Hand-over note: malt mill for home brewers

I visited a wholesaler who supplies home-brewing shops. He wants a two-roller malt mill with its own hopper, sold together with the open-front stacking bin he already stocks. His buyers crush their own malt because it keeps longer whole. He expects to take 1,000 a year.

**What it must do**
- Crack dry malt, with kernels 2.2 to 3 mm thick, and leave the husks mostly whole.
- Crush a 5 kg batch in 5 minutes at 100 rpm.
- Take at least 4.5 litres of malt at one filling.
- Let the user set the gap without steps from 0.3 to 1.8 mm, and hold that setting under load.

**Drive and loads**
- Buyers use a slow drill, 100 to 150 rpm, turning clockwise, with a 6 mm hexagon bit. Allow for 10 N m.
- Hard malt can push the rollers apart with 2,000 N.

**The bin (fixed)**
- Outside 500 x 310 x 200 mm, and 277 mm clear across the inside.
- A ledge runs 12.5 mm below the top of the rim. The rim is 305 mm wide inside and open at the front.
- The mill works on top of the bin and the grist falls into it. Put away, everything lies in the bin with nothing above the rim.

**Handling**
- One person lifts it from a shelf: 9 kg at most, bin included.
- It lives in kitchens and garages, gets dusty and is brushed out dry. Whatever touches malt must suit dry food.
- A hand must not reach the rollers through the hopper. If a finger still can, we need to know.

**The maker** is a small metalworking firm that machines, grinds, welds, and cuts and forms sheet. Castings, mouldings, rubber and wooden parts, heat treatment, coatings and catalogue parts come from suppliers nearby.

## Design

## What 5 kg in 5 minutes asks of the rollers

At 100 rpm the batch has 500 turns, so each turn must pass 10 g. I take crushed malt at 0.6 to 0.8 g/cm³ and a normal gap of 1.3 mm. Rollers 35 mm across, knurled over 146 mm, pass π × 35 × 146 × 1.3 = 20.9 cm³ a turn. That is 12.5 g at the low density, without counting the knurl's vees.

A 3 mm kernel meets these rollers 17 degrees above their line of centres and is drawn in if friction exceeds 0.31. At a gap of 0.3 mm it needs 0.40. Smooth steel can't be relied on for that, so the rollers get a straight knurl: 92 vees, 0.5 mm deep.

The 2,000 N on each roller gives 1,000 N at each journal. That force and the 10 N m are the main load cases.

## Choices weighed

| Question | Option | Result |
|---|---|---|
| Roller diameter | 25 mm | 8.9 g a turn, so 5.6 minutes: too slow |
| | 50 mm | adds 2.3 kg to an 8.0 kg product: over 9 kg |
| | **35 mm** | 4.0 minutes |
| Gap setting | shims | moves in steps |
| | sliding blocks | two guided slots, and still a lock |
| | **eccentrics** | stepless, in one round seat per plate |
| Turning the second roller | grain alone | may stall until a kernel grips |
| | module 1 gears | 2 mm of gap travel is their whole working depth |
| | **rubber rings** | take up the travel by squeezing |
| Bearings | 15 x 35 ball bearings | one in a plate and one in an eccentric overlap at 36 mm centres |
| | **lined bushes, 17 mm outside** | leave 12.6 mm of plate between the seats |
| Hopper | 60 degree vee, same slopes | 0.433 × 267² × 148 = 4.6 L before sheet and throat come off: no margin |
| | **90 degree vee** | 5.2 L, and it fits a square bin corner |

## A housing that closes the crushing force in itself

The rollers lie across the bin, so the drill comes in from the side. Two end plates, 107 x 80 x 15 mm, carry both rollers and take the separating force within themselves. Beside the 30 mm seat, 50 x 15 mm of plate remains: 1,000 / 750 = 1.3 MPa. The thickness comes from the M8 set screw in the edge, which leaves 3.5 mm on either side.

Two side walls, 173.5 mm long, space the plates. The rollers measure 171 mm over their shoulders and the bush flanges take 2 mm, which leaves 0.5 mm of end float.

The short bushes bear over about 10.5 mm: 1,000 / (15 × 10.5) = 6.3 MPa. At 150 rpm the journal slides at 0.12 m/s, so pressure times speed is 0.75 MPa·m/s, under the 1 to 1.8 MPa·m/s that makers list for dry PTFE linings.

## Setting the gap and holding it

Each eccentric carries its bush 1 mm off centre. Half a turn moves the gap from 0.1 to 2.1 mm. The load tries to turn the eccentric with at most 1,000 N × 1 mm = 1 N m, and friction in the bush adds 0.75 N m at a coefficient of 0.1. Friction in the 30 mm seat resists with about 2.2 N m at a coefficient of 0.15, and the set screw adds to that. The screw bears in a groove, so its burrs stay off the running surface. A notch in each knurled head lets the user match both ends, and a feeler gauge checks them.

## Drive, and the second roller

An M8 socket screw, jammed by a nut against the driven journal, takes the 6 mm bit. Clockwise turning tightens it. Its core sees 16 × 10,000 / (π × 6.47³) = 188 MPa in torsion. Seen from the drill, the driven roller is on the left, so clockwise turns it inward at the top.

Two rubber rings on each roller, about 37.6 mm across when fitted, run against their partners. A pair has 18.6 mm of rubber, squeezed 3% at the widest gap, 7% as set and 13% at the finest. Equal rings give equal roller speeds, which is kind to husks.

## Getting grain in, and keeping it off the rings

The slopes lie at 45 degrees on the side walls and leave a 24 mm throat, eight kernels wide. Each hopper end runs down as a tongue between the roller necks, 1.2 mm from the barrel ends. With end float and hopper play that becomes 1.7 mm, less than a kernel, provided the eccentrics are locked with their heads against the plates. Level tabs on the slopes roof the rings.

A 6 mm rod with a star knob pins the hopper between the end plates. It also crosses the grain opening, 16 mm from either slope.

A finger still passes the rod, so a fixed grid lies level across the hopper, 106 mm above the rollers. Its slots are 11 mm wide, and for slots of 10 to 12 mm ISO 13857 asks for 100 mm. Together they open 208 cm², against 36 cm² in the throat. The bars are 4 mm square and tied at half their length, so that a finger can't spread them. The grid's tabs lie in slots in the hopper ends, and once these are riveted it can't be lifted out. A drop of epoxy on each tab, outside the hopper, stops it rattling.

## Lying in the rim, and stowing in the bin

The base plate is 475 x 300 x 4 mm, with a 72 x 170 mm window under the rollers. Six rubber pads rest on the ledge. The drill's torque tries to tip the mill about the rear pads, 0.315 m away. Its 5 kg resist with 5 × 9.81 × 0.315 = 15 N m.

For storage the hopper stands on one end in a back corner, 275 mm across in 277. The plate lies upside down on the ledge.

## Materials and processes at 1,000 a year

| Piece | Material | Process | What it asks |
|---|---|---|---|
| End plates, side walls | 6061-T6 | sawn from one 80 x 15 bar, milled, tapped | both seats bored in one set-up, after the set screw's hole |
| Rollers | 16MnCr5 | turned, knurled, case-hardened, journals ground | centres, reliefs at the shoulders, round roots |
| Eccentrics | 11SMnPb30 | turned, knurled, bored off centre, zinc plated | fits masked |
| Hopper slopes, ends | 5052-H32, 1 mm | laser cut, folded, anodised | 1 mm bend radius, reliefs beside tabs |
| Base plate, finger grid | 5052-H32, 4 mm | laser cut, anodised | edges brushed by hand |
| Friction rings | food-grade NBR | die-cut from 6 mm sheet | plain flat ring |
| Guard rod | stainless 303 | cut, threaded at both ends | chamfers |

Bushes, knob, bin, pads, rivets, screws and nuts are bought.

## Order of assembly

1. Press the bushes into plates and eccentrics; stretch the rings onto the rollers.
2. Screw the side walls to the rear plate; add its eccentric and set screw.
3. Put in both rollers side by side, so that no ring drags over a knurl.
4. Add the front plate, square the housing on a flat surface and tighten.
5. Add the front eccentric, set the gap, and fit the drive screw and nut.
6. Screw on the base plate, stick on the pads and lay it in the bin.
7. Put the grid's tabs into both hopper ends and lower the three between the slopes. Rivet the hopper and glue the tabs from outside. When the glue has set, drop the hopper in and pin it with the rod.

## Check against the brief

| Target | Verdict |
|---|---|
| 5 kg in 5 minutes at 100 rpm | 4.0 minutes by calculation; feeding to be tested |
| Husks mostly whole | to be tested |
| Gap 0.3 to 1.8 mm, stepless | met: 0.1 to 2.1 mm |
| Setting holds under load | by calculation; to be tested |
| 4.5 L | met: 5.2 L, level with the slopes' top |
| 6 mm bit, 10 N m | met: 188 MPa of shear and, if the whole torque tightens the thread, 10,000 / (0.2 × 8 × 36.6) = 171 MPa of tension make 368 MPa; class 8.8, the weakest steel in ISO 4762, yields at 640 MPa |
| 2,000 N apart | met: 1,000 × 8.5 / 281 = 30 MPa of bending in the driven journal's relief, 43 MPa with the drive torque's 18 MPa of shear. Doubled for the notch that is 86 MPa; 16MnCr5 bears over 300 MPa in rotating bending |
| Works on the bin | met: 2.5 mm free on each side in the rim |
| Stows below the rim | met: screw heads at 195 of 200 mm; the hopper has only 2 mm to spare across |
| 9 kg | met: about 8.0 kg |
| Dry food | to be confirmed by suppliers' certificates |
| Kitchen and garage, brushed out dry | the hopper lifts off to bare the rollers for the brush; rust is still open |
| Hand kept from rollers | met through the hopper, for fingers too: the grid's 11 mm slots lie 106 mm above the rollers, and 100 mm is asked. Before release feeding must be tested with the grid. The drill must come off before anyone reaches in. From below, which the brief doesn't mention, a hand fits through the bin's open front and the plate's window, and a reversed drill would draw it in. A guard must be added there before release |

Trade-offs I accept, except the rust:
- Nothing links the two eccentrics, so a careless user can set a tapered gap.
- Only screws locate the end plates, so the housing must be squared at assembly.
- The rollers can rust in a garage. They need a food-safe plating, or the wholesaler's consent to keeping them dry and lightly oiled with food-grade oil; this must be settled before release.
- A crank can replace the drive screw, but its arm must stand over 57 mm out from the journal to clear the bin wherever the plate lies in the rim.

design.py (build123d, millimetres) builds the pieces and their assembly, and ends with product, the parts list, where each made piece names the folder of its shop programs. Its other words: bodies: what moves as one, the first standing still; joins: how the copies of a body hold; joints: a tree, each at 0 in the pose drawn; after: joints that move first; holds_by: the pair that keeps a setting, or hand, or load; stops: copies that meet at the end of a range; loops: pins that close a linkage; couples: gears, screws, belts and cables; order: each copy with the way it comes from, and how far; show: about six seconds of the product at work; set: formed after fitting; comes_out: pulls right out; carries: the load of its use; yearly: how many are made in a year; spec: the ratings, loads, sizes and flows of such a product.

FILE: design.py
"""Two-roller malt mill with a sheet hopper, on a plate that lies in the rim of a stacking bin."""
from math import acos, cos, degrees, pi, radians, sin, sqrt, tan

from build123d import *


M6, M8 = 6, 8
PITCH = {M6: 1, M8: 1.25}
TAP_DRILL = {M6: 5, M8: 6.8}
CLEAR = {M6: 6.6, M8: 8.4}  # the M8 holes are of the close series of ISO 273, and line up the end plates
CHAMFER, CHIP_ROOM = 0.5, 4
KNURL_PITCH, KNURL_DEPTH = 1.2, 0.5  # straight knurl
FIT = 0.04  # off a spigot that turns, on a bush that is pressed in

# Bushes: seats and journals suit flanged wrapped bushes to ISO 3547, whose flanges take the end thrust
BUSH_ID, BUSH_OD = 15, 17
SHORT_BUSH, LONG_BUSH = 12, 17
FLANGE_D, FLANGE_T, FLANGE_R, MOUTH = 23, 1, 1.5, 0.6  # the seat's mouth is chamfered for the flange's root

# Rollers
ROLLER_D, ROLLER_L = 35, 171
KNURL_L, NECK_D = 146, FLANGE_D  # the barrel ends in two necks, which carry the friction rings
GAP, END_FLOAT, JOURNAL_PLAY = 1.3, 0.5, 0.06
JOURNAL_D = BUSH_ID - JOURNAL_PLAY
IDLE_JOURNAL, DRIVE_JOURNAL, REAR_JOURNAL = 16, 31, 26
RELIEF_D, ROOT_R = 14.2, 1  # run-out for the grinding wheel; round roots for the quench
CENTRE_D, DRIVE_CENTRE_D = 3.5, 10  # 60 degree centres for grinding, also in the idle roller's plain front end
DRIVE_END = ROLLER_L / 2 + DRIVE_JOURNAL
NUT_H, NUT_GAP = 6.8, 2  # the lock nut stays clear of the thread's run-out under the head
DRIVE_SCREW_L, DRIVE_THREAD = 20, 16  # M8 x 1.25, also takes a crank

# Friction rings: equal pairs roll on each other at 1:1, squeezed 3% at the widest gap, 7% as set and 13% at the finest
RING_ID, RING_OD, RING_W, RING_Y = 18, 37.2, 6, 80.5  # as cut; 0.4 larger across when fitted
RING_SEAT_D = 19

# Housing, all from one flat bar
BAR_T, BAR_H = 15, 80
HOUSING_W, WALL_L = 107, ROLLER_L + END_FLOAT + 2 * FLANGE_T
WALL_X, PLATE_Y, FACE_Y = (HOUSING_W - BAR_T) / 2, (WALL_L + BAR_T) / 2, WALL_L / 2 + BAR_T
SCREW_HEIGHTS = (10, 70)
SCREW_L, SET_SCREW_L, WALL_THREAD = 30, 20, 18
AXIS_H, ROD_H = 35, 70
IDLE_X, SEAT_X = 18.5, -17.6
SEAT_D = 30

# Eccentrics: half a turn takes the gap from 0.1 to 2.1
HEAD_D, HEAD_H = 35, 10
THROW = 1
LOCK_GROOVE_D, LOCK_GROOVE_W = 28, 8.4  # the set screw bears here
INDEX_D, INDEX_L = 2, 5
CENTRES = IDLE_X - SEAT_X
SETTING = degrees(acos((CENTRES**2 + THROW**2 - (ROLLER_D + GAP) ** 2) / (2 * CENTRES * THROW)))

# Hopper: its slopes lie at 45 degrees on the side walls; lengths run up the slope from their apex
SHEET, BEND_R, CORNER_R = 1, 1, 2
HOPPER_PLAY, TONGUE_GAP = 0.5, 1.2  # between the end plates; from a tongue to the barrels' ends
HOPPER_H, HOPPER_L, HOPPER_INSIDE = 195, WALL_L - HOPPER_PLAY, KNURL_L + 2 * TONGUE_GAP
APEX_H = BAR_H - (WALL_X - BAR_T / 2)
SLOPE_TOP = 267  # the hopper stows across the bin, beside the upturned mill
SLOPE_FOOT, FLANGE_FOOT = 18, 22  # the slopes leave a throat of 24
TAB_RELIEF = 2
ROOF_L, ROOF_ANGLE = 13.5, 45  # level tabs, which cover the friction rings and catch spilt grain
ROOF_W = (HOPPER_L - HOPPER_INSIDE - SHEET - TAB_RELIEF) / 2  # the tongue passes through the middle of the relief
SEAT_TAB_L, SEAT_TAB_W, SEAT_TAB_ANGLE = 12, 8, 40  # tabs that lead in between the side walls and keep the hopper from rocking
SEAT_TAB_AT = (BAR_H - APEX_H) * sqrt(2) - HOPPER_PLAY / 2
TONGUE_W, TONGUE_R, TONGUE_DROP, TONGUE_TIP_R = 7, 14.5, 1.5, 3  # it passes between the necks and shuts the end of the nip
RIVET_D, RIVET_L, RIVET_HOLE, RIVET_Y = 3, 6, 3.2, 81  # blind rivets to ISO 15977, set from below
RIVETS = [30 + 76 * i for i in range(4)]  # the lowest lies inside the housing

# Finger grid: lies level in the hopper, 106 above the rollers, with its tabs in the hopper ends
GRID_H, GRID_SLOT, GRID_BAR, GRID_SLOTS = 118, 11, 4, 14  # height from the slopes' apex
GRID_PLAY = 0.4
GRID_W, GRID_L = GRID_SLOTS * (GRID_SLOT + GRID_BAR) + GRID_BAR, HOPPER_INSIDE - GRID_PLAY
GRID_TABS, GRID_TAB_W, GRID_TAB_L = (-75, 0, 75), 20, 4

# Guard rod, which pins the hopper and hinders a hand, and star knob
ROD_L, ROD_THREAD, ROD_IN_NUT = 220, 16, 6
KNOB_D, KNOB_H, LOBES = 40, 24, 7
HUB_D, HUB_H, KNOB_BORE = 17, 12, 13
SCALLOP_R, SCALLOP_AT, LOBE_R = 10, 27, 3
CROWN, CROWN_D = 5, 22

# Bin, measured from its nose
BIN_L, BIN_W, BIN_H, BIN_WALL = 500, 310, 200, 2.5
BIN_X, BIN_Y = -159, -15  # from the middle of the mill
LEDGE_H, RIM_START, RIM_R = 187.5, 44, 9
NOSE_W, NOSE_H, NOSE_TAPER, NOSE_R = 268, 97, 46, 20
MOUTH_W, MOUTH_TAPER, LIP_RISE = 186, 72, 6
CHEEK_MID = (28, 131)
GRIP_H, GRIP_MID, GRIP_END, RECESS_START = 58, (24, 24), 60, 63
SIDE_STEP, BACK_STEP = 14, 10
FLOOR_START = 97
RAIL_L, RAIL_H, RAIL_TOP, RAIL_IN = 422, 10, 17, 1
LABEL_W, LABEL_FOOT, LABEL_DEPTH, DIVIDER_W = 92, 66, 2, 4
STOP_PITCH, STOP_L, STOP_H = 96, 2.5, 8
LID_HOLE_D, LID_HOLE_X, LID_HOLE_H = 6, 73, 181

# Base plate
BASE_L, BASE_W, BASE_T, BASE_R = 475, 300, 4, 10
BASE_X = BIN_X + BIN_L - BIN_WALL - STOP_L - 0.5 - BASE_L / 2
OUTLET_W, OUTLET_L, OUTLET_R = 72, 170, 5  # one window under the rollers
PAD_D, PAD_H, PAD_PITCH, PAD_FROM_END, PAD_FROM_EDGE = 10, 1.5, 200, 20, 6  # keep the plate from sliding out at the open front
BASE_SCREW_Y, BASE_SCREW_L, BASE_THREAD = 50, 16, 15

# Heights above the table
BASE_Z = LEDGE_H + PAD_H
DECK = BASE_Z + BASE_T
AXIS_Z, ROD_Z, APEX_Z = DECK + AXIS_H, DECK + ROD_H, DECK + APEX_H
DRIVE_X, DRIVE_Z = SEAT_X + THROW * cos(radians(SETTING)), AXIS_Z + THROW * sin(radians(SETTING))

SIDES = (-1, 1)
UP = (Align.CENTER, Align.CENTER, Align.MIN)
DOWN = (Align.CENTER, Align.CENTER, Align.MAX)
HOUSING_SCREWS = [(s * WALL_X, h) for s in SIDES for h in SCREW_HEIGHTS]
BASE_SCREWS = [(s * WALL_X, t * BASE_SCREW_Y) for s in SIDES for t in SIDES]
PADS = [(BASE_X + BASE_L / 2 - PAD_FROM_END - i * PAD_PITCH, BIN_Y + s * (BASE_W / 2 - PAD_FROM_EDGE)) for i in range(3) for s in SIDES]
TABS = [(SEAT_TAB_AT, SEAT_TAB_L, SEAT_TAB_W, -SEAT_TAB_ANGLE), (FLANGE_FOOT, ROOF_L, ROOF_W, ROOF_ANGLE)]
ROD_END = FACE_Y + ROD_IN_NUT


def on_slope(along, above):
    """A point of the hopper's section, from its distance up the slope and above the slope's underside."""
    return (along - above) / sqrt(2), (along + above) / sqrt(2)


def end_edges(part, *ends):
    """The edges of the lowest (0) and the highest (-1) face."""
    return [e for i in ends for e in part.faces().sort_by(Axis.Z)[i].outer_wire().edges()]


def tapped(d, depth):
    """A blind tapped hole down from z = 0, drilled deeper than its thread."""
    with BuildPart() as hole:
        Cylinder(d / 2, depth, align=DOWN)
        Cylinder(TAP_DRILL[d] / 2, depth + CHIP_ROOM, align=DOWN)
        with Locations((0, 0, -depth - CHIP_ROOM)):
            Cone(0, TAP_DRILL[d] / 2, 0.18 * TAP_DRILL[d], align=DOWN)
    return hole.part


def centre_hole(d):
    """A 60 degree centre down from z = 0."""
    with BuildPart() as hole:
        Cone(0, d / 2, d / 2 / tan(radians(30)), align=DOWN)
    return hole.part


def circles(part, d):
    return part.edges().filter_by(GeomType.CIRCLE).filter_by(lambda e: abs(e.radius - d / 2) < 0.01)


def groove(outer_d, inner_d, width, root=0):
    with BuildPart() as ring:
        Cylinder(outer_d / 2, width)
        Hole(inner_d / 2)
        if root:
            fillet(edges().filter_by(GeomType.CIRCLE).group_by(SortBy.RADIUS)[0], root)
    return ring.part


def knurl(d, start, length):
    """The vees of a straight knurl."""
    with BuildPart() as vees:
        with BuildSketch(Plane.XY.offset(start)), PolarLocations(d / 2, round(pi * d / KNURL_PITCH)):
            RegularPolygon(KNURL_DEPTH, 4)
        extrude(amount=length)
    return vees.part


def make_end_plate():
    with BuildPart() as plate:
        Box(HOUSING_W, BAR_H, BAR_T, align=(Align.CENTER, Align.MIN, Align.CENTER))
        with Locations((SEAT_X, AXIS_H)):
            Hole(SEAT_D / 2)
        with Locations((IDLE_X, AXIS_H)):
            Hole(BUSH_OD / 2)
        chamfer(circles(plate, SEAT_D) + circles(plate, BUSH_OD), MOUTH)
        with Locations((0, ROD_H)):
            Hole(CLEAR[M6] / 2)
        with Locations(*HOUSING_SCREWS):
            Hole(CLEAR[M8] / 2)
        with BuildSketch(Plane.YZ.offset(SEAT_X)), Locations((AXIS_H, 0)):  # set screw
            Circle(M8 / 2)
        extrude(amount=-HOUSING_W / 2, mode=Mode.SUBTRACT)
    return plate.part


def make_side_wall():
    with BuildPart() as wall:
        Box(BAR_T, WALL_L, BAR_H, align=UP)
        with Locations(*[Location((0, s * WALL_L / 2, h), (-90 * s, 0, 0)) for s in SIDES for h in SCREW_HEIGHTS]):
            add(tapped(M8, WALL_THREAD), mode=Mode.SUBTRACT)
        with Locations(*[Location((0, s * BASE_SCREW_Y, 0), (180, 0, 0)) for s in SIDES]):
            add(tapped(M6, BASE_THREAD), mode=Mode.SUBTRACT)
    return wall.part


def roller(front, rear):
    """The barrel with its necks and journals; the front one points to +z."""
    with BuildPart() as body:
        Cylinder(ROLLER_D / 2, KNURL_L)
        chamfer(end_edges(body, 0, -1), CHAMFER)
        Cylinder(NECK_D / 2, ROLLER_L)
        fillet(circles(body, NECK_D).sort_by(Axis.Z)[1:-1], ROOT_R)
        chamfer(end_edges(body, 0, -1), CHAMFER)
        with Locations((0, 0, -ROLLER_L / 2 - rear)):
            Cylinder(JOURNAL_D / 2, rear + ROLLER_L + front, align=UP)
        chamfer(end_edges(body, 0, -1), CHAMFER)
        Cylinder(RELIEF_D / 2 + ROOT_R, ROLLER_L + 2 * ROOT_R)
        with Locations(*[(0, 0, s * (ROLLER_L / 2 + ROOT_R)) for s in SIDES]):
            Torus(RELIEF_D / 2 + ROOT_R, ROOT_R, mode=Mode.SUBTRACT)
        with Locations(*[(0, 0, s * RING_Y) for s in SIDES]):
            add(groove(ROLLER_D, RING_SEAT_D, RING_W, ROOT_R), mode=Mode.SUBTRACT)
        with Locations(Location((0, 0, -ROLLER_L / 2 - rear), (180, 0, 0))):
            add(centre_hole(CENTRE_D), mode=Mode.SUBTRACT)
        add(knurl(ROLLER_D, -KNURL_L / 2, KNURL_L), mode=Mode.SUBTRACT)
    return body.part


def make_driven_roller():
    with BuildPart() as driven:
        add(roller(DRIVE_JOURNAL, REAR_JOURNAL))
        with Locations((0, 0, DRIVE_END)):
            add([tapped(M8, DRIVE_THREAD), centre_hole(DRIVE_CENTRE_D)], mode=Mode.SUBTRACT)
    return driven.part


def make_idle_roller():
    with BuildPart() as idle:
        add(roller(IDLE_JOURNAL, IDLE_JOURNAL))
        with Locations((0, 0, ROLLER_L / 2 + IDLE_JOURNAL)):
            add(centre_hole(CENTRE_D), mode=Mode.SUBTRACT)
    return idle.part


def make_friction_ring():
    with BuildPart() as ring:
        Cylinder(RING_OD / 2, RING_W)
        Hole(RING_ID / 2)
    return ring.part


def make_eccentric():
    with BuildPart() as eccentric:
        Cylinder(HEAD_D / 2, HEAD_H, align=UP)
        chamfer(end_edges(eccentric, 0, -1), CHAMFER)
        Cylinder((SEAT_D - FIT) / 2, BAR_T, align=DOWN)
        chamfer(end_edges(eccentric, 0), CHAMFER)
        with Locations((0, 0, -BAR_T / 2)):
            add(groove(SEAT_D, LOCK_GROOVE_D, LOCK_GROOVE_W), mode=Mode.SUBTRACT)
        with Locations((THROW, 0)):
            Hole(BUSH_OD / 2)
        chamfer(circles(eccentric, BUSH_OD), MOUTH)
        add(knurl(HEAD_D, 0, HEAD_H), mode=Mode.SUBTRACT)
        with Locations((-HEAD_D / 2, 0, HEAD_H)):
            Hole(INDEX_D / 2, INDEX_L)
    return eccentric.part


def slope_plane(side):
    """The underside of a slope: x up the slope, z into the hopper."""
    return Plane(origin=(0, 0, 0), x_dir=(side, 0, 1), z_dir=(-side, 0, 1))


def hopper_slope_face():
    """The flat middle of a slope, cut back round its four tabs."""
    with BuildSketch() as face:
        with Locations((SLOPE_FOOT, 0)):
            Rectangle(SLOPE_TOP - SLOPE_FOOT, HOPPER_L, align=(Align.MIN, Align.CENTER))
        fillet(vertices().group_by(Axis.X)[-1], CORNER_R)
        for root, length, width, _ in TABS:
            with Locations(*[(root, s * HOPPER_L / 2) for s in SIDES]):
                Rectangle(length + TAB_RELIEF, 2 * (width + TAB_RELIEF), align=(Align.MAX, Align.CENTER), mode=Mode.SUBTRACT)
            with Locations(*[(root, s * (HOPPER_L / 2 - width - TAB_RELIEF / 2)) for s in SIDES]):
                SlotOverall(2 * TAB_RELIEF, TAB_RELIEF, mode=Mode.SUBTRACT)
        with Locations(*[(r, s * RIVET_Y) for r in RIVETS for s in SIDES]):
            Circle(RIVET_HOLE / 2, mode=Mode.SUBTRACT)
    return face.sketch


def tab(root, length, width, angle):
    """A tab at the edge of a slope, which points down it and is bent into the hopper, or by a negative angle away from it."""
    centre = SHEET + BEND_R if angle > 0 else -BEND_R
    with BuildPart() as bent:
        with BuildSketch(Plane.YZ.offset(root)), Locations((HOPPER_L / 2, 0)):
            Rectangle(width, SHEET, align=(Align.MAX, Align.MIN))
        revolve(axis=Axis((root, 0, centre), (0, angle, 0)), revolution_arc=abs(angle))
        extrude(faces().sort_by(Axis.X)[0], length)
    return bent.part


def make_hopper_slope():
    with BuildPart() as slope:
        extrude(hopper_slope_face(), SHEET)
        for sizes in TABS:
            part = tab(*sizes)
            add([part, part.mirror(Plane.XZ)])
    return slope.part


def hopper_end_face():
    """The flat middle of a hopper end, between its two bends, with the tongue at its foot."""
    edge, axis = 2 * SHEET + BEND_R, AXIS_H - APEX_H
    x, y = on_slope(SLOPE_TOP, edge)
    shoulder = on_slope(FLANGE_FOOT - SHEET, 0)
    half = [(shoulder[0], axis - TONGUE_DROP), shoulder, on_slope(FLANGE_FOOT - SHEET, edge), (x, y), (x + y - HOPPER_H, HOPPER_H)]
    with BuildSketch() as face:
        Polygon(*half, *[(-u, v) for u, v in half[::-1]], align=None)
        fillet(vertices().group_by(Axis.Y)[-1], CORNER_R)
        with Locations(*[(s * (TONGUE_W / 2 + TONGUE_R), axis) for s in SIDES]):
            Circle(TONGUE_R, mode=Mode.SUBTRACT)
        fillet(vertices().group_by(Axis.Y)[0], TONGUE_TIP_R)
        with Locations(*[(x, GRID_H) for x in GRID_TABS]):  # the grid's tabs lie on the lower edges
            Rectangle(GRID_TAB_W + GRID_PLAY, BASE_T + GRID_PLAY, align=(Align.CENTER, Align.MIN), mode=Mode.SUBTRACT)
        with Locations((0, ROD_H - APEX_H)):
            Circle(CLEAR[M6] / 2, mode=Mode.SUBTRACT)
    return face.sketch


def make_hopper_end():
    """Lies on its inner face; the flanges stand up, outside the hopper."""
    reach, outer_r = (HOPPER_L - HOPPER_INSIDE) / 2, BEND_R + SHEET
    with BuildPart() as flange:
        with BuildSketch(Plane(origin=(*on_slope(FLANGE_FOOT, SHEET), 0), x_dir=(-1, 1, 0), z_dir=(1, 1, 0))):
            with Locations((outer_r, outer_r)):
                Circle(outer_r)
                Circle(BEND_R, mode=Mode.SUBTRACT)
            Rectangle(outer_r, outer_r, align=Align.MIN, mode=Mode.INTERSECT)
            with Locations((0, outer_r)):
                Rectangle(SHEET, reach - outer_r, align=Align.MIN)
        extrude(amount=SLOPE_TOP - FLANGE_FOOT)
        fillet(edges().group_by(Axis.Z)[-1].sort_by(Axis.Y)[-1], CORNER_R)
        with Locations(*[Plane(origin=(*on_slope(r, SHEET), RIVET_Y - HOPPER_INSIDE / 2), z_dir=(-1, 1, 0)) for r in RIVETS]):
            Hole(RIVET_HOLE / 2)
    with BuildPart() as end:
        extrude(hopper_end_face(), SHEET)
        add([flange.part, flange.part.mirror(Plane.YZ)])
    return end.part


def make_finger_grid():
    """Two rows of slots, cut from the same sheet as the base plate."""
    row = (GRID_L - GRID_BAR) / 2
    with BuildPart() as grid:
        with BuildSketch():
            Rectangle(GRID_W, GRID_L)
            with Locations(*[(x, 0) for x in GRID_TABS]):
                Rectangle(GRID_TAB_W, GRID_L + 2 * GRID_TAB_L)
            with GridLocations(GRID_SLOT + GRID_BAR, row, GRID_SLOTS, 2):
                RectangleRounded(GRID_SLOT, row - GRID_BAR, CORNER_R, mode=Mode.SUBTRACT)
        extrude(amount=BASE_T)
    return grid.part


def make_base_plate():
    """The origin lies under the middle of the mill."""
    with BuildPart() as base:
        with BuildSketch():
            with Locations((BASE_X, BIN_Y)):
                RectangleRounded(BASE_L, BASE_W, BASE_R)
            RectangleRounded(OUTLET_W, OUTLET_L, OUTLET_R, mode=Mode.SUBTRACT)
            with Locations(*BASE_SCREWS):
                Circle(CLEAR[M6] / 2, mode=Mode.SUBTRACT)
        extrude(amount=BASE_T)
    return base.part


def make_guard_rod():
    with BuildPart() as rod:
        Cylinder(M6 / 2, ROD_L, align=UP)  # M6 at both ends
        chamfer(end_edges(rod, 0, -1), CHAMFER)
    return rod.part


def make_star_knob():
    """A stock star grip, with its threaded bush as one piece."""
    with BuildPart() as knob:
        with BuildSketch(Plane.XY.offset(HUB_H)):
            Circle(KNOB_D / 2)
            with PolarLocations(SCALLOP_AT, LOBES, 180 / LOBES):
                Circle(SCALLOP_R, mode=Mode.SUBTRACT)
            fillet(vertices(), LOBE_R)
        extrude(amount=KNOB_H - HUB_H)
        with BuildSketch(Plane.XZ):
            with BuildLine():
                top, rim = (CROWN_D / 2, KNOB_H), (KNOB_D / 2 + 1, KNOB_H - CROWN)
                Polyline(top, (0, KNOB_H), (0, 0), (rim[0], 0), rim)
                TangentArc(top, rim, tangent=(1, 0))
            make_face()
        revolve(axis=Axis.Z, mode=Mode.INTERSECT)
        Cylinder(HUB_D / 2, HUB_H, align=UP)
        with Locations((0, 0, KNOB_H)):
            CounterBoreHole(M6 / 2, KNOB_BORE / 2, KNOB_H - HUB_H)
    return knob.part


def bin_plan(front, front_w, taper, width, back):
    """An outline from above, which widens from its front until x = taper."""
    with BuildSketch() as plan:
        half = [(front, front_w / 2), (taper, width / 2), (back, width / 2)]
        Polygon(*[(x, -y) for x, y in half], *half[::-1], align=None)
        fillet(vertices().group_by(Axis.X)[-1], BASE_R)
        fillet(vertices().filter_by_position(Axis.X, front, taper), NOSE_R)
    return plan.sketch


def bin_outside(wall=0):
    return bin_plan(wall, NOSE_W - wall, NOSE_TAPER, BIN_W - 2 * wall, BIN_L - wall)


def bin_inside(wall):
    return bin_plan(-NOSE_R, MOUTH_W - 2 * wall, MOUTH_TAPER, BIN_W - 2 * (SIDE_STEP + wall), BIN_L - BACK_STEP - wall)


def bin_side(drop):
    """All that lies under the lip, the hollow cheeks and the ledge, or a wall lower."""
    with BuildPart() as mouth:
        extrude(bin_inside(BIN_WALL - drop), BIN_H)
        with BuildSketch(Plane.XZ):
            Polygon((0, NOSE_H), (SIDE_STEP + BIN_WALL, NOSE_H + LIP_RISE), (RIM_START, NOSE_H), (RIM_START, BIN_H), (0, BIN_H), align=None)
        extrude(amount=BIN_W, both=True, mode=Mode.INTERSECT)
    with BuildPart() as side:
        with BuildSketch(Plane.XZ):
            with BuildLine():
                ThreePointArc((0, NOSE_H), CHEEK_MID, (RIM_START, LEDGE_H))
                Polyline((RIM_START, LEDGE_H), (BIN_L, LEDGE_H), (BIN_L, 0), (0, 0), (0, NOSE_H))
            make_face()
        extrude(amount=BIN_W, both=True)
        add(mouth.part, mode=Mode.SUBTRACT)
    return Pos(drop, 0, -drop) * side.part

def bin_tub(wall):
    """The tub with its sloping front, or with a wall the room inside it."""
    with BuildPart() as tub:
        extrude(Pos(0, 0, wall) * bin_inside(wall), BIN_H)
        with BuildSketch(Plane.XZ), Locations((wall, wall)):
            Polygon((-NOSE_W, 0), (FLOOR_START, 0), (SIDE_STEP, GRIP_H), (SIDE_STEP, BIN_H), (-NOSE_W, BIN_H), align=None)
        extrude(amount=BIN_W, both=True, mode=Mode.SUBTRACT)
    return tub.part

def make_bin():
    """A stock open-front stacking bin."""
    half, ahead = BIN_W / 2, (Align.MIN, Align.CENTER, Align.MIN)
    with BuildPart() as hollow:
        extrude(bin_outside(BIN_WALL), LEDGE_H)
        Box(RECESS_START - BIN_WALL, BIN_W, LEDGE_H, align=ahead, mode=Mode.INTERSECT)
        add(bin_side(BIN_WALL), mode=Mode.INTERSECT)
    with BuildPart() as skirt:  # double-walled nose, open below as a grip
        extrude(bin_outside(), LEDGE_H)
        Box(RECESS_START, BIN_W, LEDGE_H, align=ahead, mode=Mode.INTERSECT)
        add(hollow.part, mode=Mode.SUBTRACT)
        with BuildSketch(Plane.XZ):
            with BuildLine():
                ThreePointArc((0, GRIP_H), GRIP_MID, (GRIP_END, 0))
                Polyline((GRIP_END, 0), (0, 0), (0, GRIP_H))
            make_face()
        extrude(amount=BIN_W, both=True, mode=Mode.SUBTRACT)
    with BuildPart() as rim:
        extrude(Pos(0, 0, LEDGE_H) * (bin_outside() - bin_outside(BIN_WALL)), BIN_H - LEDGE_H)
        with BuildSketch(Plane.XZ), Locations((RIM_START, 0)):
            RectangleRounded(2 * BIN_L, BIN_H, RIM_R, align=Align.MIN)
        extrude(amount=BIN_W, both=True, mode=Mode.INTERSECT)
    with BuildPart() as box:
        add([skirt.part, bin_tub(0)])
        extrude(Pos(0, 0, LEDGE_H - BIN_WALL) * bin_outside(), BIN_WALL)  # ledge
        for s in SIDES:  # side walls with their foot rails
            with BuildSketch(Plane.YZ.offset(RECESS_START)):
                inner, outer, toe = [s * (half - w) for w in (SIDE_STEP + BIN_WALL, SIDE_STEP, RAIL_IN)]
                Polygon((inner, 0), (toe, 0), (toe, RAIL_H), (outer, RAIL_TOP), (outer, LEDGE_H), (inner, LEDGE_H), align=None)
            extrude(amount=RAIL_L, dir=(1, 0, 0))
        with Locations((BIN_WALL, 0, LABEL_FOOT - BIN_WALL)):  # wall behind the label recess
            Box(LABEL_DEPTH, LABEL_W + 2 * BIN_WALL, NOSE_H - LABEL_FOOT + BIN_WALL, align=ahead)
        add(bin_side(0), mode=Mode.INTERSECT)
        add(bin_tub(BIN_WALL), mode=Mode.SUBTRACT)
        add(rim.part)
        with Locations(*[(BIN_L - BIN_WALL - STOP_L, s * STOP_PITCH / 2, LEDGE_H) for s in SIDES]):
            Box(STOP_L, BIN_WALL, STOP_H, align=ahead)
        with Locations((0, 0, LABEL_FOOT)):
            Box(LABEL_DEPTH, LABEL_W, NOSE_H, align=ahead, mode=Mode.SUBTRACT)
        with Locations((2 * BIN_WALL, 0, NOSE_H - BIN_WALL)):  # slot for a divider
            Box(SIDE_STEP - 2 * BIN_WALL, DIVIDER_W, 2 * LIP_RISE, align=ahead, mode=Mode.SUBTRACT)
        with Locations(*[Location((LID_HOLE_X, s * (half - BIN_WALL), LID_HOLE_H), (-90 * s, 0, 0)) for s in SIDES]):  # eyes for a dust lid
            Cylinder(LID_HOLE_D, BIN_WALL, align=UP)
            Hole(LID_HOLE_D / 2, BIN_WALL)
    return box.part


def make_bush(length):
    """The flange lies under z = 0."""
    with BuildPart() as bush:
        Cylinder((BUSH_OD + FIT) / 2, length - FLANGE_T, align=UP)
        Cylinder(FLANGE_D / 2, FLANGE_T, align=DOWN)
        Hole(BUSH_ID / 2)
        fillet(circles(bush, BUSH_ID).sort_by(Axis.Z)[0], FLANGE_R)
    return bush.part


def make_pad():
    with BuildPart() as pad:
        Cone(8.4 / 2, PAD_D / 2, PAD_H, align=DOWN)
    return pad.part


def socket(across, top, depth):
    with BuildSketch(Plane.XY.offset(top)) as key:
        RegularPolygon(across / 2, 6, major_radius=False)
    return extrude(key.sketch, -depth, mode=Mode.PRIVATE)


def make_button_screw(d, length):
    head_d, head_h, key = {M6: (10.5, 3.3, 4), M8: (14, 4.4, 5)}[d]
    with BuildPart() as screw:
        with BuildSketch(Plane.XZ):
            with BuildLine():
                crown, brim = (0.6 * key, head_h), (head_d / 2, 0.15 * head_h)
                Polyline(crown, (0, head_h), (0, -length), (d / 2, -length), (d / 2, 0), (head_d / 2, 0), brim)
                RadiusArc(crown, brim, 0.55 * head_d)
            make_face()
        revolve(axis=Axis.Z)
        add(socket(key, head_h, 0.6 * head_h), mode=Mode.SUBTRACT)
    return screw.part


def make_drive_screw():
    with BuildPart() as screw:
        Cylinder(13 / 2, M8, align=UP)
        chamfer(end_edges(screw, -1), 0.7)
        Cylinder(M8 / 2, DRIVE_SCREW_L, align=DOWN)
        add(socket(6, M8, 4.4), mode=Mode.SUBTRACT)
    return screw.part


def make_set_screw():
    with BuildPart() as screw:
        Cylinder(M8 / 2, SET_SCREW_L, align=DOWN)
        chamfer(end_edges(screw, 0), 0.6)
        add(socket(4, 0, 5), mode=Mode.SUBTRACT)
    return screw.part


def make_lock_nut():
    with BuildPart() as nut:
        Cylinder(15 / 2, NUT_H, align=UP)
        chamfer(end_edges(nut, 0, -1), 0.8, 1)
        add(socket(13, NUT_H, NUT_H), mode=Mode.INTERSECT)
        Hole(M8 / 2)
    return nut.part


def make_dome_nut():
    with BuildPart() as nut:
        Cylinder(9.5 / 2, 12, align=UP)
        fillet(end_edges(nut, -1), 4.7)
        add(socket(10, 4.8, 4.8))
        Cylinder(M6 / 2, 7.2, align=UP, mode=Mode.SUBTRACT)
    return nut.part


def make_rivet():
    """A blind rivet as set: its hollow dome head under z = 0, its bulged tail beyond the two sheets."""
    r, head_r, head_h, tail_r, mandrel_r, grip = RIVET_D / 2, 3, 1, 2, 0.9, 2 * SHEET
    with BuildPart() as rivet:
        with BuildSketch(Plane.XZ):
            with BuildLine():
                Polyline((head_r, 0), (r, 0), (r, grip), (tail_r, grip), (tail_r, RIVET_L), (0, RIVET_L), (0, grip), (mandrel_r, grip), (mandrel_r, -head_h))
                TangentArc((mandrel_r, -head_h), (head_r, 0), tangent=(1, 0))
            make_face()
        revolve(axis=Axis.Z)
        fillet(end_edges(rivet, -1), r)
    return rivet.part


def facing(side, x, y, z, turn=0):
    """A place with its z along the rollers, toward the front (-1) or the rear (1)."""
    return Location((x, side * y, z), (-90 * side, 0, -side * turn))


if __name__ == "__main__":
    end_plate, side_wall, eccentric = make_end_plate(), make_side_wall(), make_eccentric()
    hopper_end, hopper_slope, rivet = make_hopper_end(), make_hopper_slope(), make_rivet()
    short_bush, long_bush, ring, pad = make_bush(SHORT_BUSH), make_bush(LONG_BUSH), make_friction_ring(), make_pad()
    housing_screw, base_screw, set_screw = make_button_screw(M8, SCREW_L), make_button_screw(M6, BASE_SCREW_L), make_set_screw()
    slopes = [Pos(0, 0, APEX_Z) * slope_plane(s).location for s in SIDES]
    assembly = Compound(children=[
        Location((BIN_X, BIN_Y, 0)) * make_bin(),  # Bin-1
        Location((0, 0, BASE_Z)) * make_base_plate(),  # Base plate-1
        *[Location((x, y, BASE_Z)) * pad for x, y in PADS],  # Pad
        *[Location((x, y, BASE_Z), (180, 0, 0)) * base_screw for x, y in BASE_SCREWS],  # Base screw
        *[Location((0, s * PLATE_Y, DECK), (90, 0, 0)) * end_plate for s in SIDES],  # End plate
        *[Location((s * WALL_X, 0, DECK)) * side_wall for s in SIDES],  # Side wall
        *[facing(s, x, FACE_Y, DECK + h) * housing_screw for s in SIDES for x, h in HOUSING_SCREWS],  # Housing screw
        *[facing(s, IDLE_X, WALL_L / 2, AXIS_Z) * short_bush for s in SIDES],  # Short bush
        facing(-1, IDLE_X, 0, AXIS_Z) * make_idle_roller(),  # Idle roller-1
        *[facing(s, x, RING_Y, z) * ring for x, z in ((IDLE_X, AXIS_Z), (DRIVE_X, DRIVE_Z)) for s in SIDES],  # Friction ring
        *[facing(s, SEAT_X, FACE_Y, AXIS_Z, SETTING) * eccentric for s in SIDES],  # Eccentric
        *[facing(s, DRIVE_X, WALL_L / 2, DRIVE_Z) * long_bush for s in SIDES],  # Long bush
        *[Location((SEAT_X - LOCK_GROOVE_D / 2 - SET_SCREW_L, s * PLATE_Y, AXIS_Z), (0, -90, 0)) * set_screw for s in SIDES],  # Set screw
        facing(-1, DRIVE_X, 0, DRIVE_Z) * make_driven_roller(),  # Driven roller-1
        facing(-1, DRIVE_X, DRIVE_END, DRIVE_Z) * make_lock_nut(),  # Lock nut-1
        facing(-1, DRIVE_X, DRIVE_END + NUT_H + NUT_GAP, DRIVE_Z) * make_drive_screw(),  # Drive screw-1
        *[place * hopper_slope for place in slopes],  # Hopper slope
        *[Location((0, s * HOPPER_INSIDE / 2, APEX_Z), (90, 90 + 90 * s, 0)) * hopper_end for s in SIDES],  # Hopper end
        Location((0, 0, APEX_Z + GRID_H)) * make_finger_grid(),  # Finger grid-1
        *[place * Pos(r, s * RIVET_Y) * rivet for place in slopes for s in SIDES for r in RIVETS],  # Rivet
        facing(-1, 0, -ROD_END, ROD_Z) * make_guard_rod(),  # Guard rod-1
        facing(1, 0, FACE_Y, ROD_Z) * make_dome_nut(),  # Dome nut-1
        facing(-1, 0, FACE_Y, ROD_Z, 90) * make_star_knob(),  # Star knob-1
    ])


def copies(name, first, last):
    return [f"{name}-{i}" for i in range(first, last + 1)]


def put(what, way=None, travel=40):
    step = {"put": [what] if isinstance(what, str) else what}
    return {**step, "from": way, "travel": travel} if way else step


def thread(male, d, start, end):
    return {"male": male, "d": d, "pitch": PITCH[d], "from": [0, 0, start], "to": [0, 0, end]}


FRONT, REAR, LEFT, ABOVE, BELOW = [0, -1, 0], [0, 1, 0], [-1, 0, 0], [0, 0, 1], [0, 0, -1]
UNLOCKED = {"front lock": -180, "rear lock": -180}
KNOB_OFF = -360 * (HUB_H + 1) / PITCH[M6]

product = {
    "name": "Two-roller malt mill on a collecting bin",
    "yearly": 1000,
    "pieces": {
        "End plate": {"folder": "end_plate", "material": "aluminium 6061-T6", "finish": "aluminium"},
        "Side wall": {"folder": "side_wall", "material": "aluminium 6061-T6", "finish": "aluminium"},
        "Driven roller": {"folder": "driven_roller", "material": "case-hardening steel 16MnCr5", "finish": "blackened steel",
                          "threads": [thread(False, M8, DRIVE_END - DRIVE_THREAD, DRIVE_END)]},
        "Idle roller": {"folder": "idle_roller", "material": "case-hardening steel 16MnCr5", "finish": "blackened steel"},
        "Eccentric": {"folder": "eccentric", "material": "free-cutting steel 11SMnPb30", "finish": "zinc steel"},
        "Hopper end": {"folder": "hopper_end", "material": "aluminium 5052-H32", "finish": "aluminium"},
        "Hopper slope": {"folder": "hopper_slope", "material": "aluminium 5052-H32", "finish": "aluminium"},
        "Base plate": {"folder": "base_plate", "material": "aluminium 5052-H32", "finish": "aluminium"},
        "Finger grid": {"folder": "finger_grid", "material": "aluminium 5052-H32", "finish": "aluminium"},
        "Guard rod": {"folder": "guard_rod", "material": "stainless steel 303", "finish": "stainless steel",
                      "threads": [thread(True, M6, 0, ROD_THREAD), thread(True, M6, ROD_L - ROD_THREAD, ROD_L)]},
        "Friction ring": {"folder": "friction_ring", "material": "rubber NBR", "finish": "black rubber"},  # food grade, 55 Shore A
        "Star knob": {"bought": f"star knob DIN 6336 {KNOB_D} x M6, with a through bush of brass", "material": "PA6-GF30", "finish": "black plastic",
                      "grams": 22, "threads": [thread(False, M6, 0, HUB_H)]},
        "Bin": {"bought": "open-front stacking bin 500 x 310 x 200, food-safe", "material": "PP", "finish": "#2456b4 plastic", "grams": 1350},
        # The bushes are steel strip with a layer of sintered bronze and a lead-free PTFE lining
        **{name: {"bought": f"flanged wrapped bush ISO 3547 {BUSH_ID} x {BUSH_OD} x {length}, PTFE-lined", "material": "sintered bronze",
                  "finish": "dark grey plastic", "grams": grams} for name, length, grams in (("Short bush", SHORT_BUSH, 6), ("Long bush", LONG_BUSH, 8))},
        "Pad": {"bought": f"FOOT {PAD_D}x{PAD_H}", "finish": "black rubber"},
        "Housing screw": {"bought": f"ISO7380 M8x{SCREW_L}", "finish": "zinc steel"},
        "Base screw": {"bought": f"ISO7380 M6x{BASE_SCREW_L}", "finish": "zinc steel"},
        "Set screw": {"bought": f"ISO4026 M8x{SET_SCREW_L}", "finish": "zinc steel"},
        "Drive screw": {"bought": f"ISO4762 M8x{DRIVE_SCREW_L}", "finish": "blackened steel"},
        "Lock nut": {"bought": "ISO4032 M8", "finish": "zinc steel"},
        "Dome nut": {"bought": "DIN1587 M6", "finish": "stainless steel"},
        "Rivet": {"bought": f"blind rivet ISO 15977 {RIVET_D} x {RIVET_L}", "material": "aluminium 5052-H32", "finish": "aluminium", "grams": 0.3, "set": True},
    },
    "bodies": {
        "frame": ["Bin-1", "Base plate-1"],
        "front eccentric": ["Eccentric-1", "Long bush-1"],
        "rear eccentric": ["Eccentric-2", "Long bush-2"],
        "front set screw": ["Set screw-1"],
        "rear set screw": ["Set screw-2"],
        "driven roller": ["Driven roller-1", "Lock nut-1", "Drive screw-1", "Friction ring-3", "Friction ring-4"],
        "idle roller": ["Idle roller-1", "Friction ring-1", "Friction ring-2"],
        "knob": ["Star knob-1"],
        "rod": ["Guard rod-1", "Dome nut-1"],
        "hopper": [*copies("Hopper slope", 1, 2), *copies("Hopper end", 1, 2), "Finger grid-1", *copies("Rivet", 1, 16)],
    },
    "joins": [
        *[[f"Short bush-{i}", f"End plate-{i}", "press"] for i in (1, 2)],
        *[[f"Long bush-{i}", f"Eccentric-{i}", "press"] for i in (1, 2)],
        ["Dome nut-1", "Guard rod-1", "glue"],  # thread locker, so that the knob is the end that comes off
        *[[pad, "Base plate-1", "glue"] for pad in copies("Pad", 1, len(PADS))],
        *[[pad, "Bin-1", "rests"] for pad in copies("Pad", 1, len(PADS))],
        *[["Finger grid-1", f"Hopper end-{i}", "glue"] for i in (1, 2)],  # against rattling; the riveted ends shut it in by its tabs
    ],
    "joints": [
        *[{"name": f"{end} lock", "type": "screw", "on": "frame", "moves": f"{end} set screw", "at": [SEAT_X, s * PLATE_Y, AXIS_Z],
           "axis": [1, 0, 0], "pitch": PITCH[M8], "range": [-360 * (SET_SCREW_L + 5) / PITCH[M8], 0], "comes_out": True}
          for end, s in (("front", -1), ("rear", 1))],
        {"name": "gap", "type": "hinge", "on": "frame", "moves": "front eccentric", "at": [SEAT_X, -PLATE_Y, AXIS_Z], "axis": REAR,
         "after": UNLOCKED, "holds_by": ["Set screw-1", "Eccentric-1"]},
        {"name": "rear gap", "type": "hinge", "on": "frame", "moves": "rear eccentric", "at": [SEAT_X, PLATE_Y, AXIS_Z], "axis": REAR,
         "after": UNLOCKED, "holds_by": ["Set screw-2", "Eccentric-2"]},
        {"name": "drive", "type": "hinge", "on": "front eccentric", "moves": "driven roller", "at": [DRIVE_X, -PLATE_Y, DRIVE_Z], "axis": REAR},
        {"name": "idle", "type": "hinge", "on": "frame", "moves": "idle roller", "at": [IDLE_X, 0, AXIS_Z], "axis": REAR},
        {"name": "knob", "type": "screw", "on": "rod", "moves": "knob", "at": [0, -FACE_Y, ROD_Z], "axis": REAR, "pitch": PITCH[M6],
         "range": [KNOB_OFF, 0], "comes_out": True},
        # The rod can also turn in its holes
        {"name": "rod", "type": "slide", "on": "frame", "moves": "rod", "at": [0, 0, ROD_Z], "axis": REAR, "range": [0, ROD_L],
         "after": {"knob": KNOB_OFF}, "comes_out": True},
        # The hopper is lifted out freely, with only the end plates to guide it
        {"name": "hopper", "type": "slide", "on": "frame", "moves": "hopper", "at": [0, 0, ROD_Z], "axis": ABOVE, "range": [0, BAR_H],
         "after": {"knob": KNOB_OFF, "rod": ROD_L}, "comes_out": True, "holds_by": "hand"},
    ],
    "stops": [
        {"joint": "front lock", "at": 0, "between": ["Set screw-1", "Eccentric-1"]},
        {"joint": "rear lock", "at": 0, "between": ["Set screw-2", "Eccentric-2"]},
        {"joint": "knob", "at": 0, "between": ["Star knob-1", "End plate-1"]},
        {"joint": "rod", "at": 0, "between": ["Dome nut-1", "End plate-2"]},
        {"joint": "hopper", "at": 0, "between": ["Hopper slope-1", "Side wall-1"]},
    ],
    "loops": [{"between": ["driven roller", "rear eccentric"], "at": [DRIVE_X, PLATE_Y, DRIVE_Z], "axis": REAR}],
    "couples": [{"follows": "idle", "drive": "drive", "between": ["Friction ring-1", "Friction ring-3"], "friction": True}],
    "order": [
        *[{"group": f"plate {i}", "steps": [put(f"End plate-{i}"), put(f"Short bush-{i}", way)]} for i, way in ((1, REAR), (2, FRONT))],
        *[{"group": f"eccentric {i}", "steps": [put(f"Eccentric-{i}"), put(f"Long bush-{i}", way)]} for i, way in ((1, REAR), (2, FRONT))],
        *[{"group": name, "steps": [put(f"{name.title()} roller-1"), put(f"Friction ring-{i}", FRONT), put(f"Friction ring-{i + 1}", REAR)]}
          for name, i in (("idle", 1), ("driven", 3))],
        # The rollers go in side by side, so that no ring is dragged over a knurl
        {"group": "rollers", "steps": [put("@idle"), put("@driven", LEFT)]},
        {"group": "drive", "steps": [put("Drive screw-1"), put("Lock nut-1", REAR)]},
        {"group": "mill", "steps": [
            put("@plate 2"), put(copies("Side wall", 1, 2), FRONT), put(copies("Housing screw", 5, 8), REAR),  # walls flush with the plate's edges
            put("@eccentric 2", REAR), put("Set screw-2", LEFT),
            put("@rollers", FRONT, 220),
            put("@plate 1", FRONT), put(copies("Housing screw", 1, 4), FRONT),
            put("@eccentric 1", FRONT), put("Set screw-1", LEFT), put("@drive", FRONT),
            put("Base plate-1", BELOW), put(copies("Base screw", 1, 4), BELOW), put(copies("Pad", 1, len(PADS)), BELOW)]},
        {"group": "hopper ends", "steps": [put("Hopper end-1"), put("Finger grid-1", REAR), put("Hopper end-2", REAR)]},
        {"group": "hopper", "steps": [
            put(copies("Hopper slope", 1, 2)), put("@hopper ends", ABOVE, 220),
            put(copies("Rivet", 1, 8), [-1, 0, -1], 10), put(copies("Rivet", 9, 16), [1, 0, -1], 10)]},
        {"group": "rod", "steps": [put("Guard rod-1"), put("Dome nut-1", REAR)]},
        put("Bin-1"), put("@mill", ABOVE), put("@hopper", ABOVE, 60), put("@rod", REAR, 240), put("Star knob-1", FRONT),
    ],
    "show": [
        {"move": UNLOCKED, "seconds": 0.6},
        {"move": {"gap": 70, "rear gap": 70}, "seconds": 0.8},
        {"move": {"gap": 0, "rear gap": 0}, "seconds": 0.8},
        {"move": {"front lock": 0, "rear lock": 0}, "seconds": 0.6},
        {"move": {"drive": 1800}, "seconds": 3.5, "steady": True},
    ],
    "carries": [{"on": ["Hopper slope-1", "Hopper slope-2"], "newtons": 30}],
    "spec": {"size": [None, BIN_W, APEX_Z + HOPPER_H], "mates": [["Driven roller-1", "M8"]],
             "loads": [{"joint": "drive", "newton_metres": 10},
                       {"on": "Driven roller-1", "newtons": 2000, "way": LEFT},  # hard malt presses the rollers apart
                       {"on": "Idle roller-1", "newtons": 2000, "way": [1, 0, 0]}]},
}
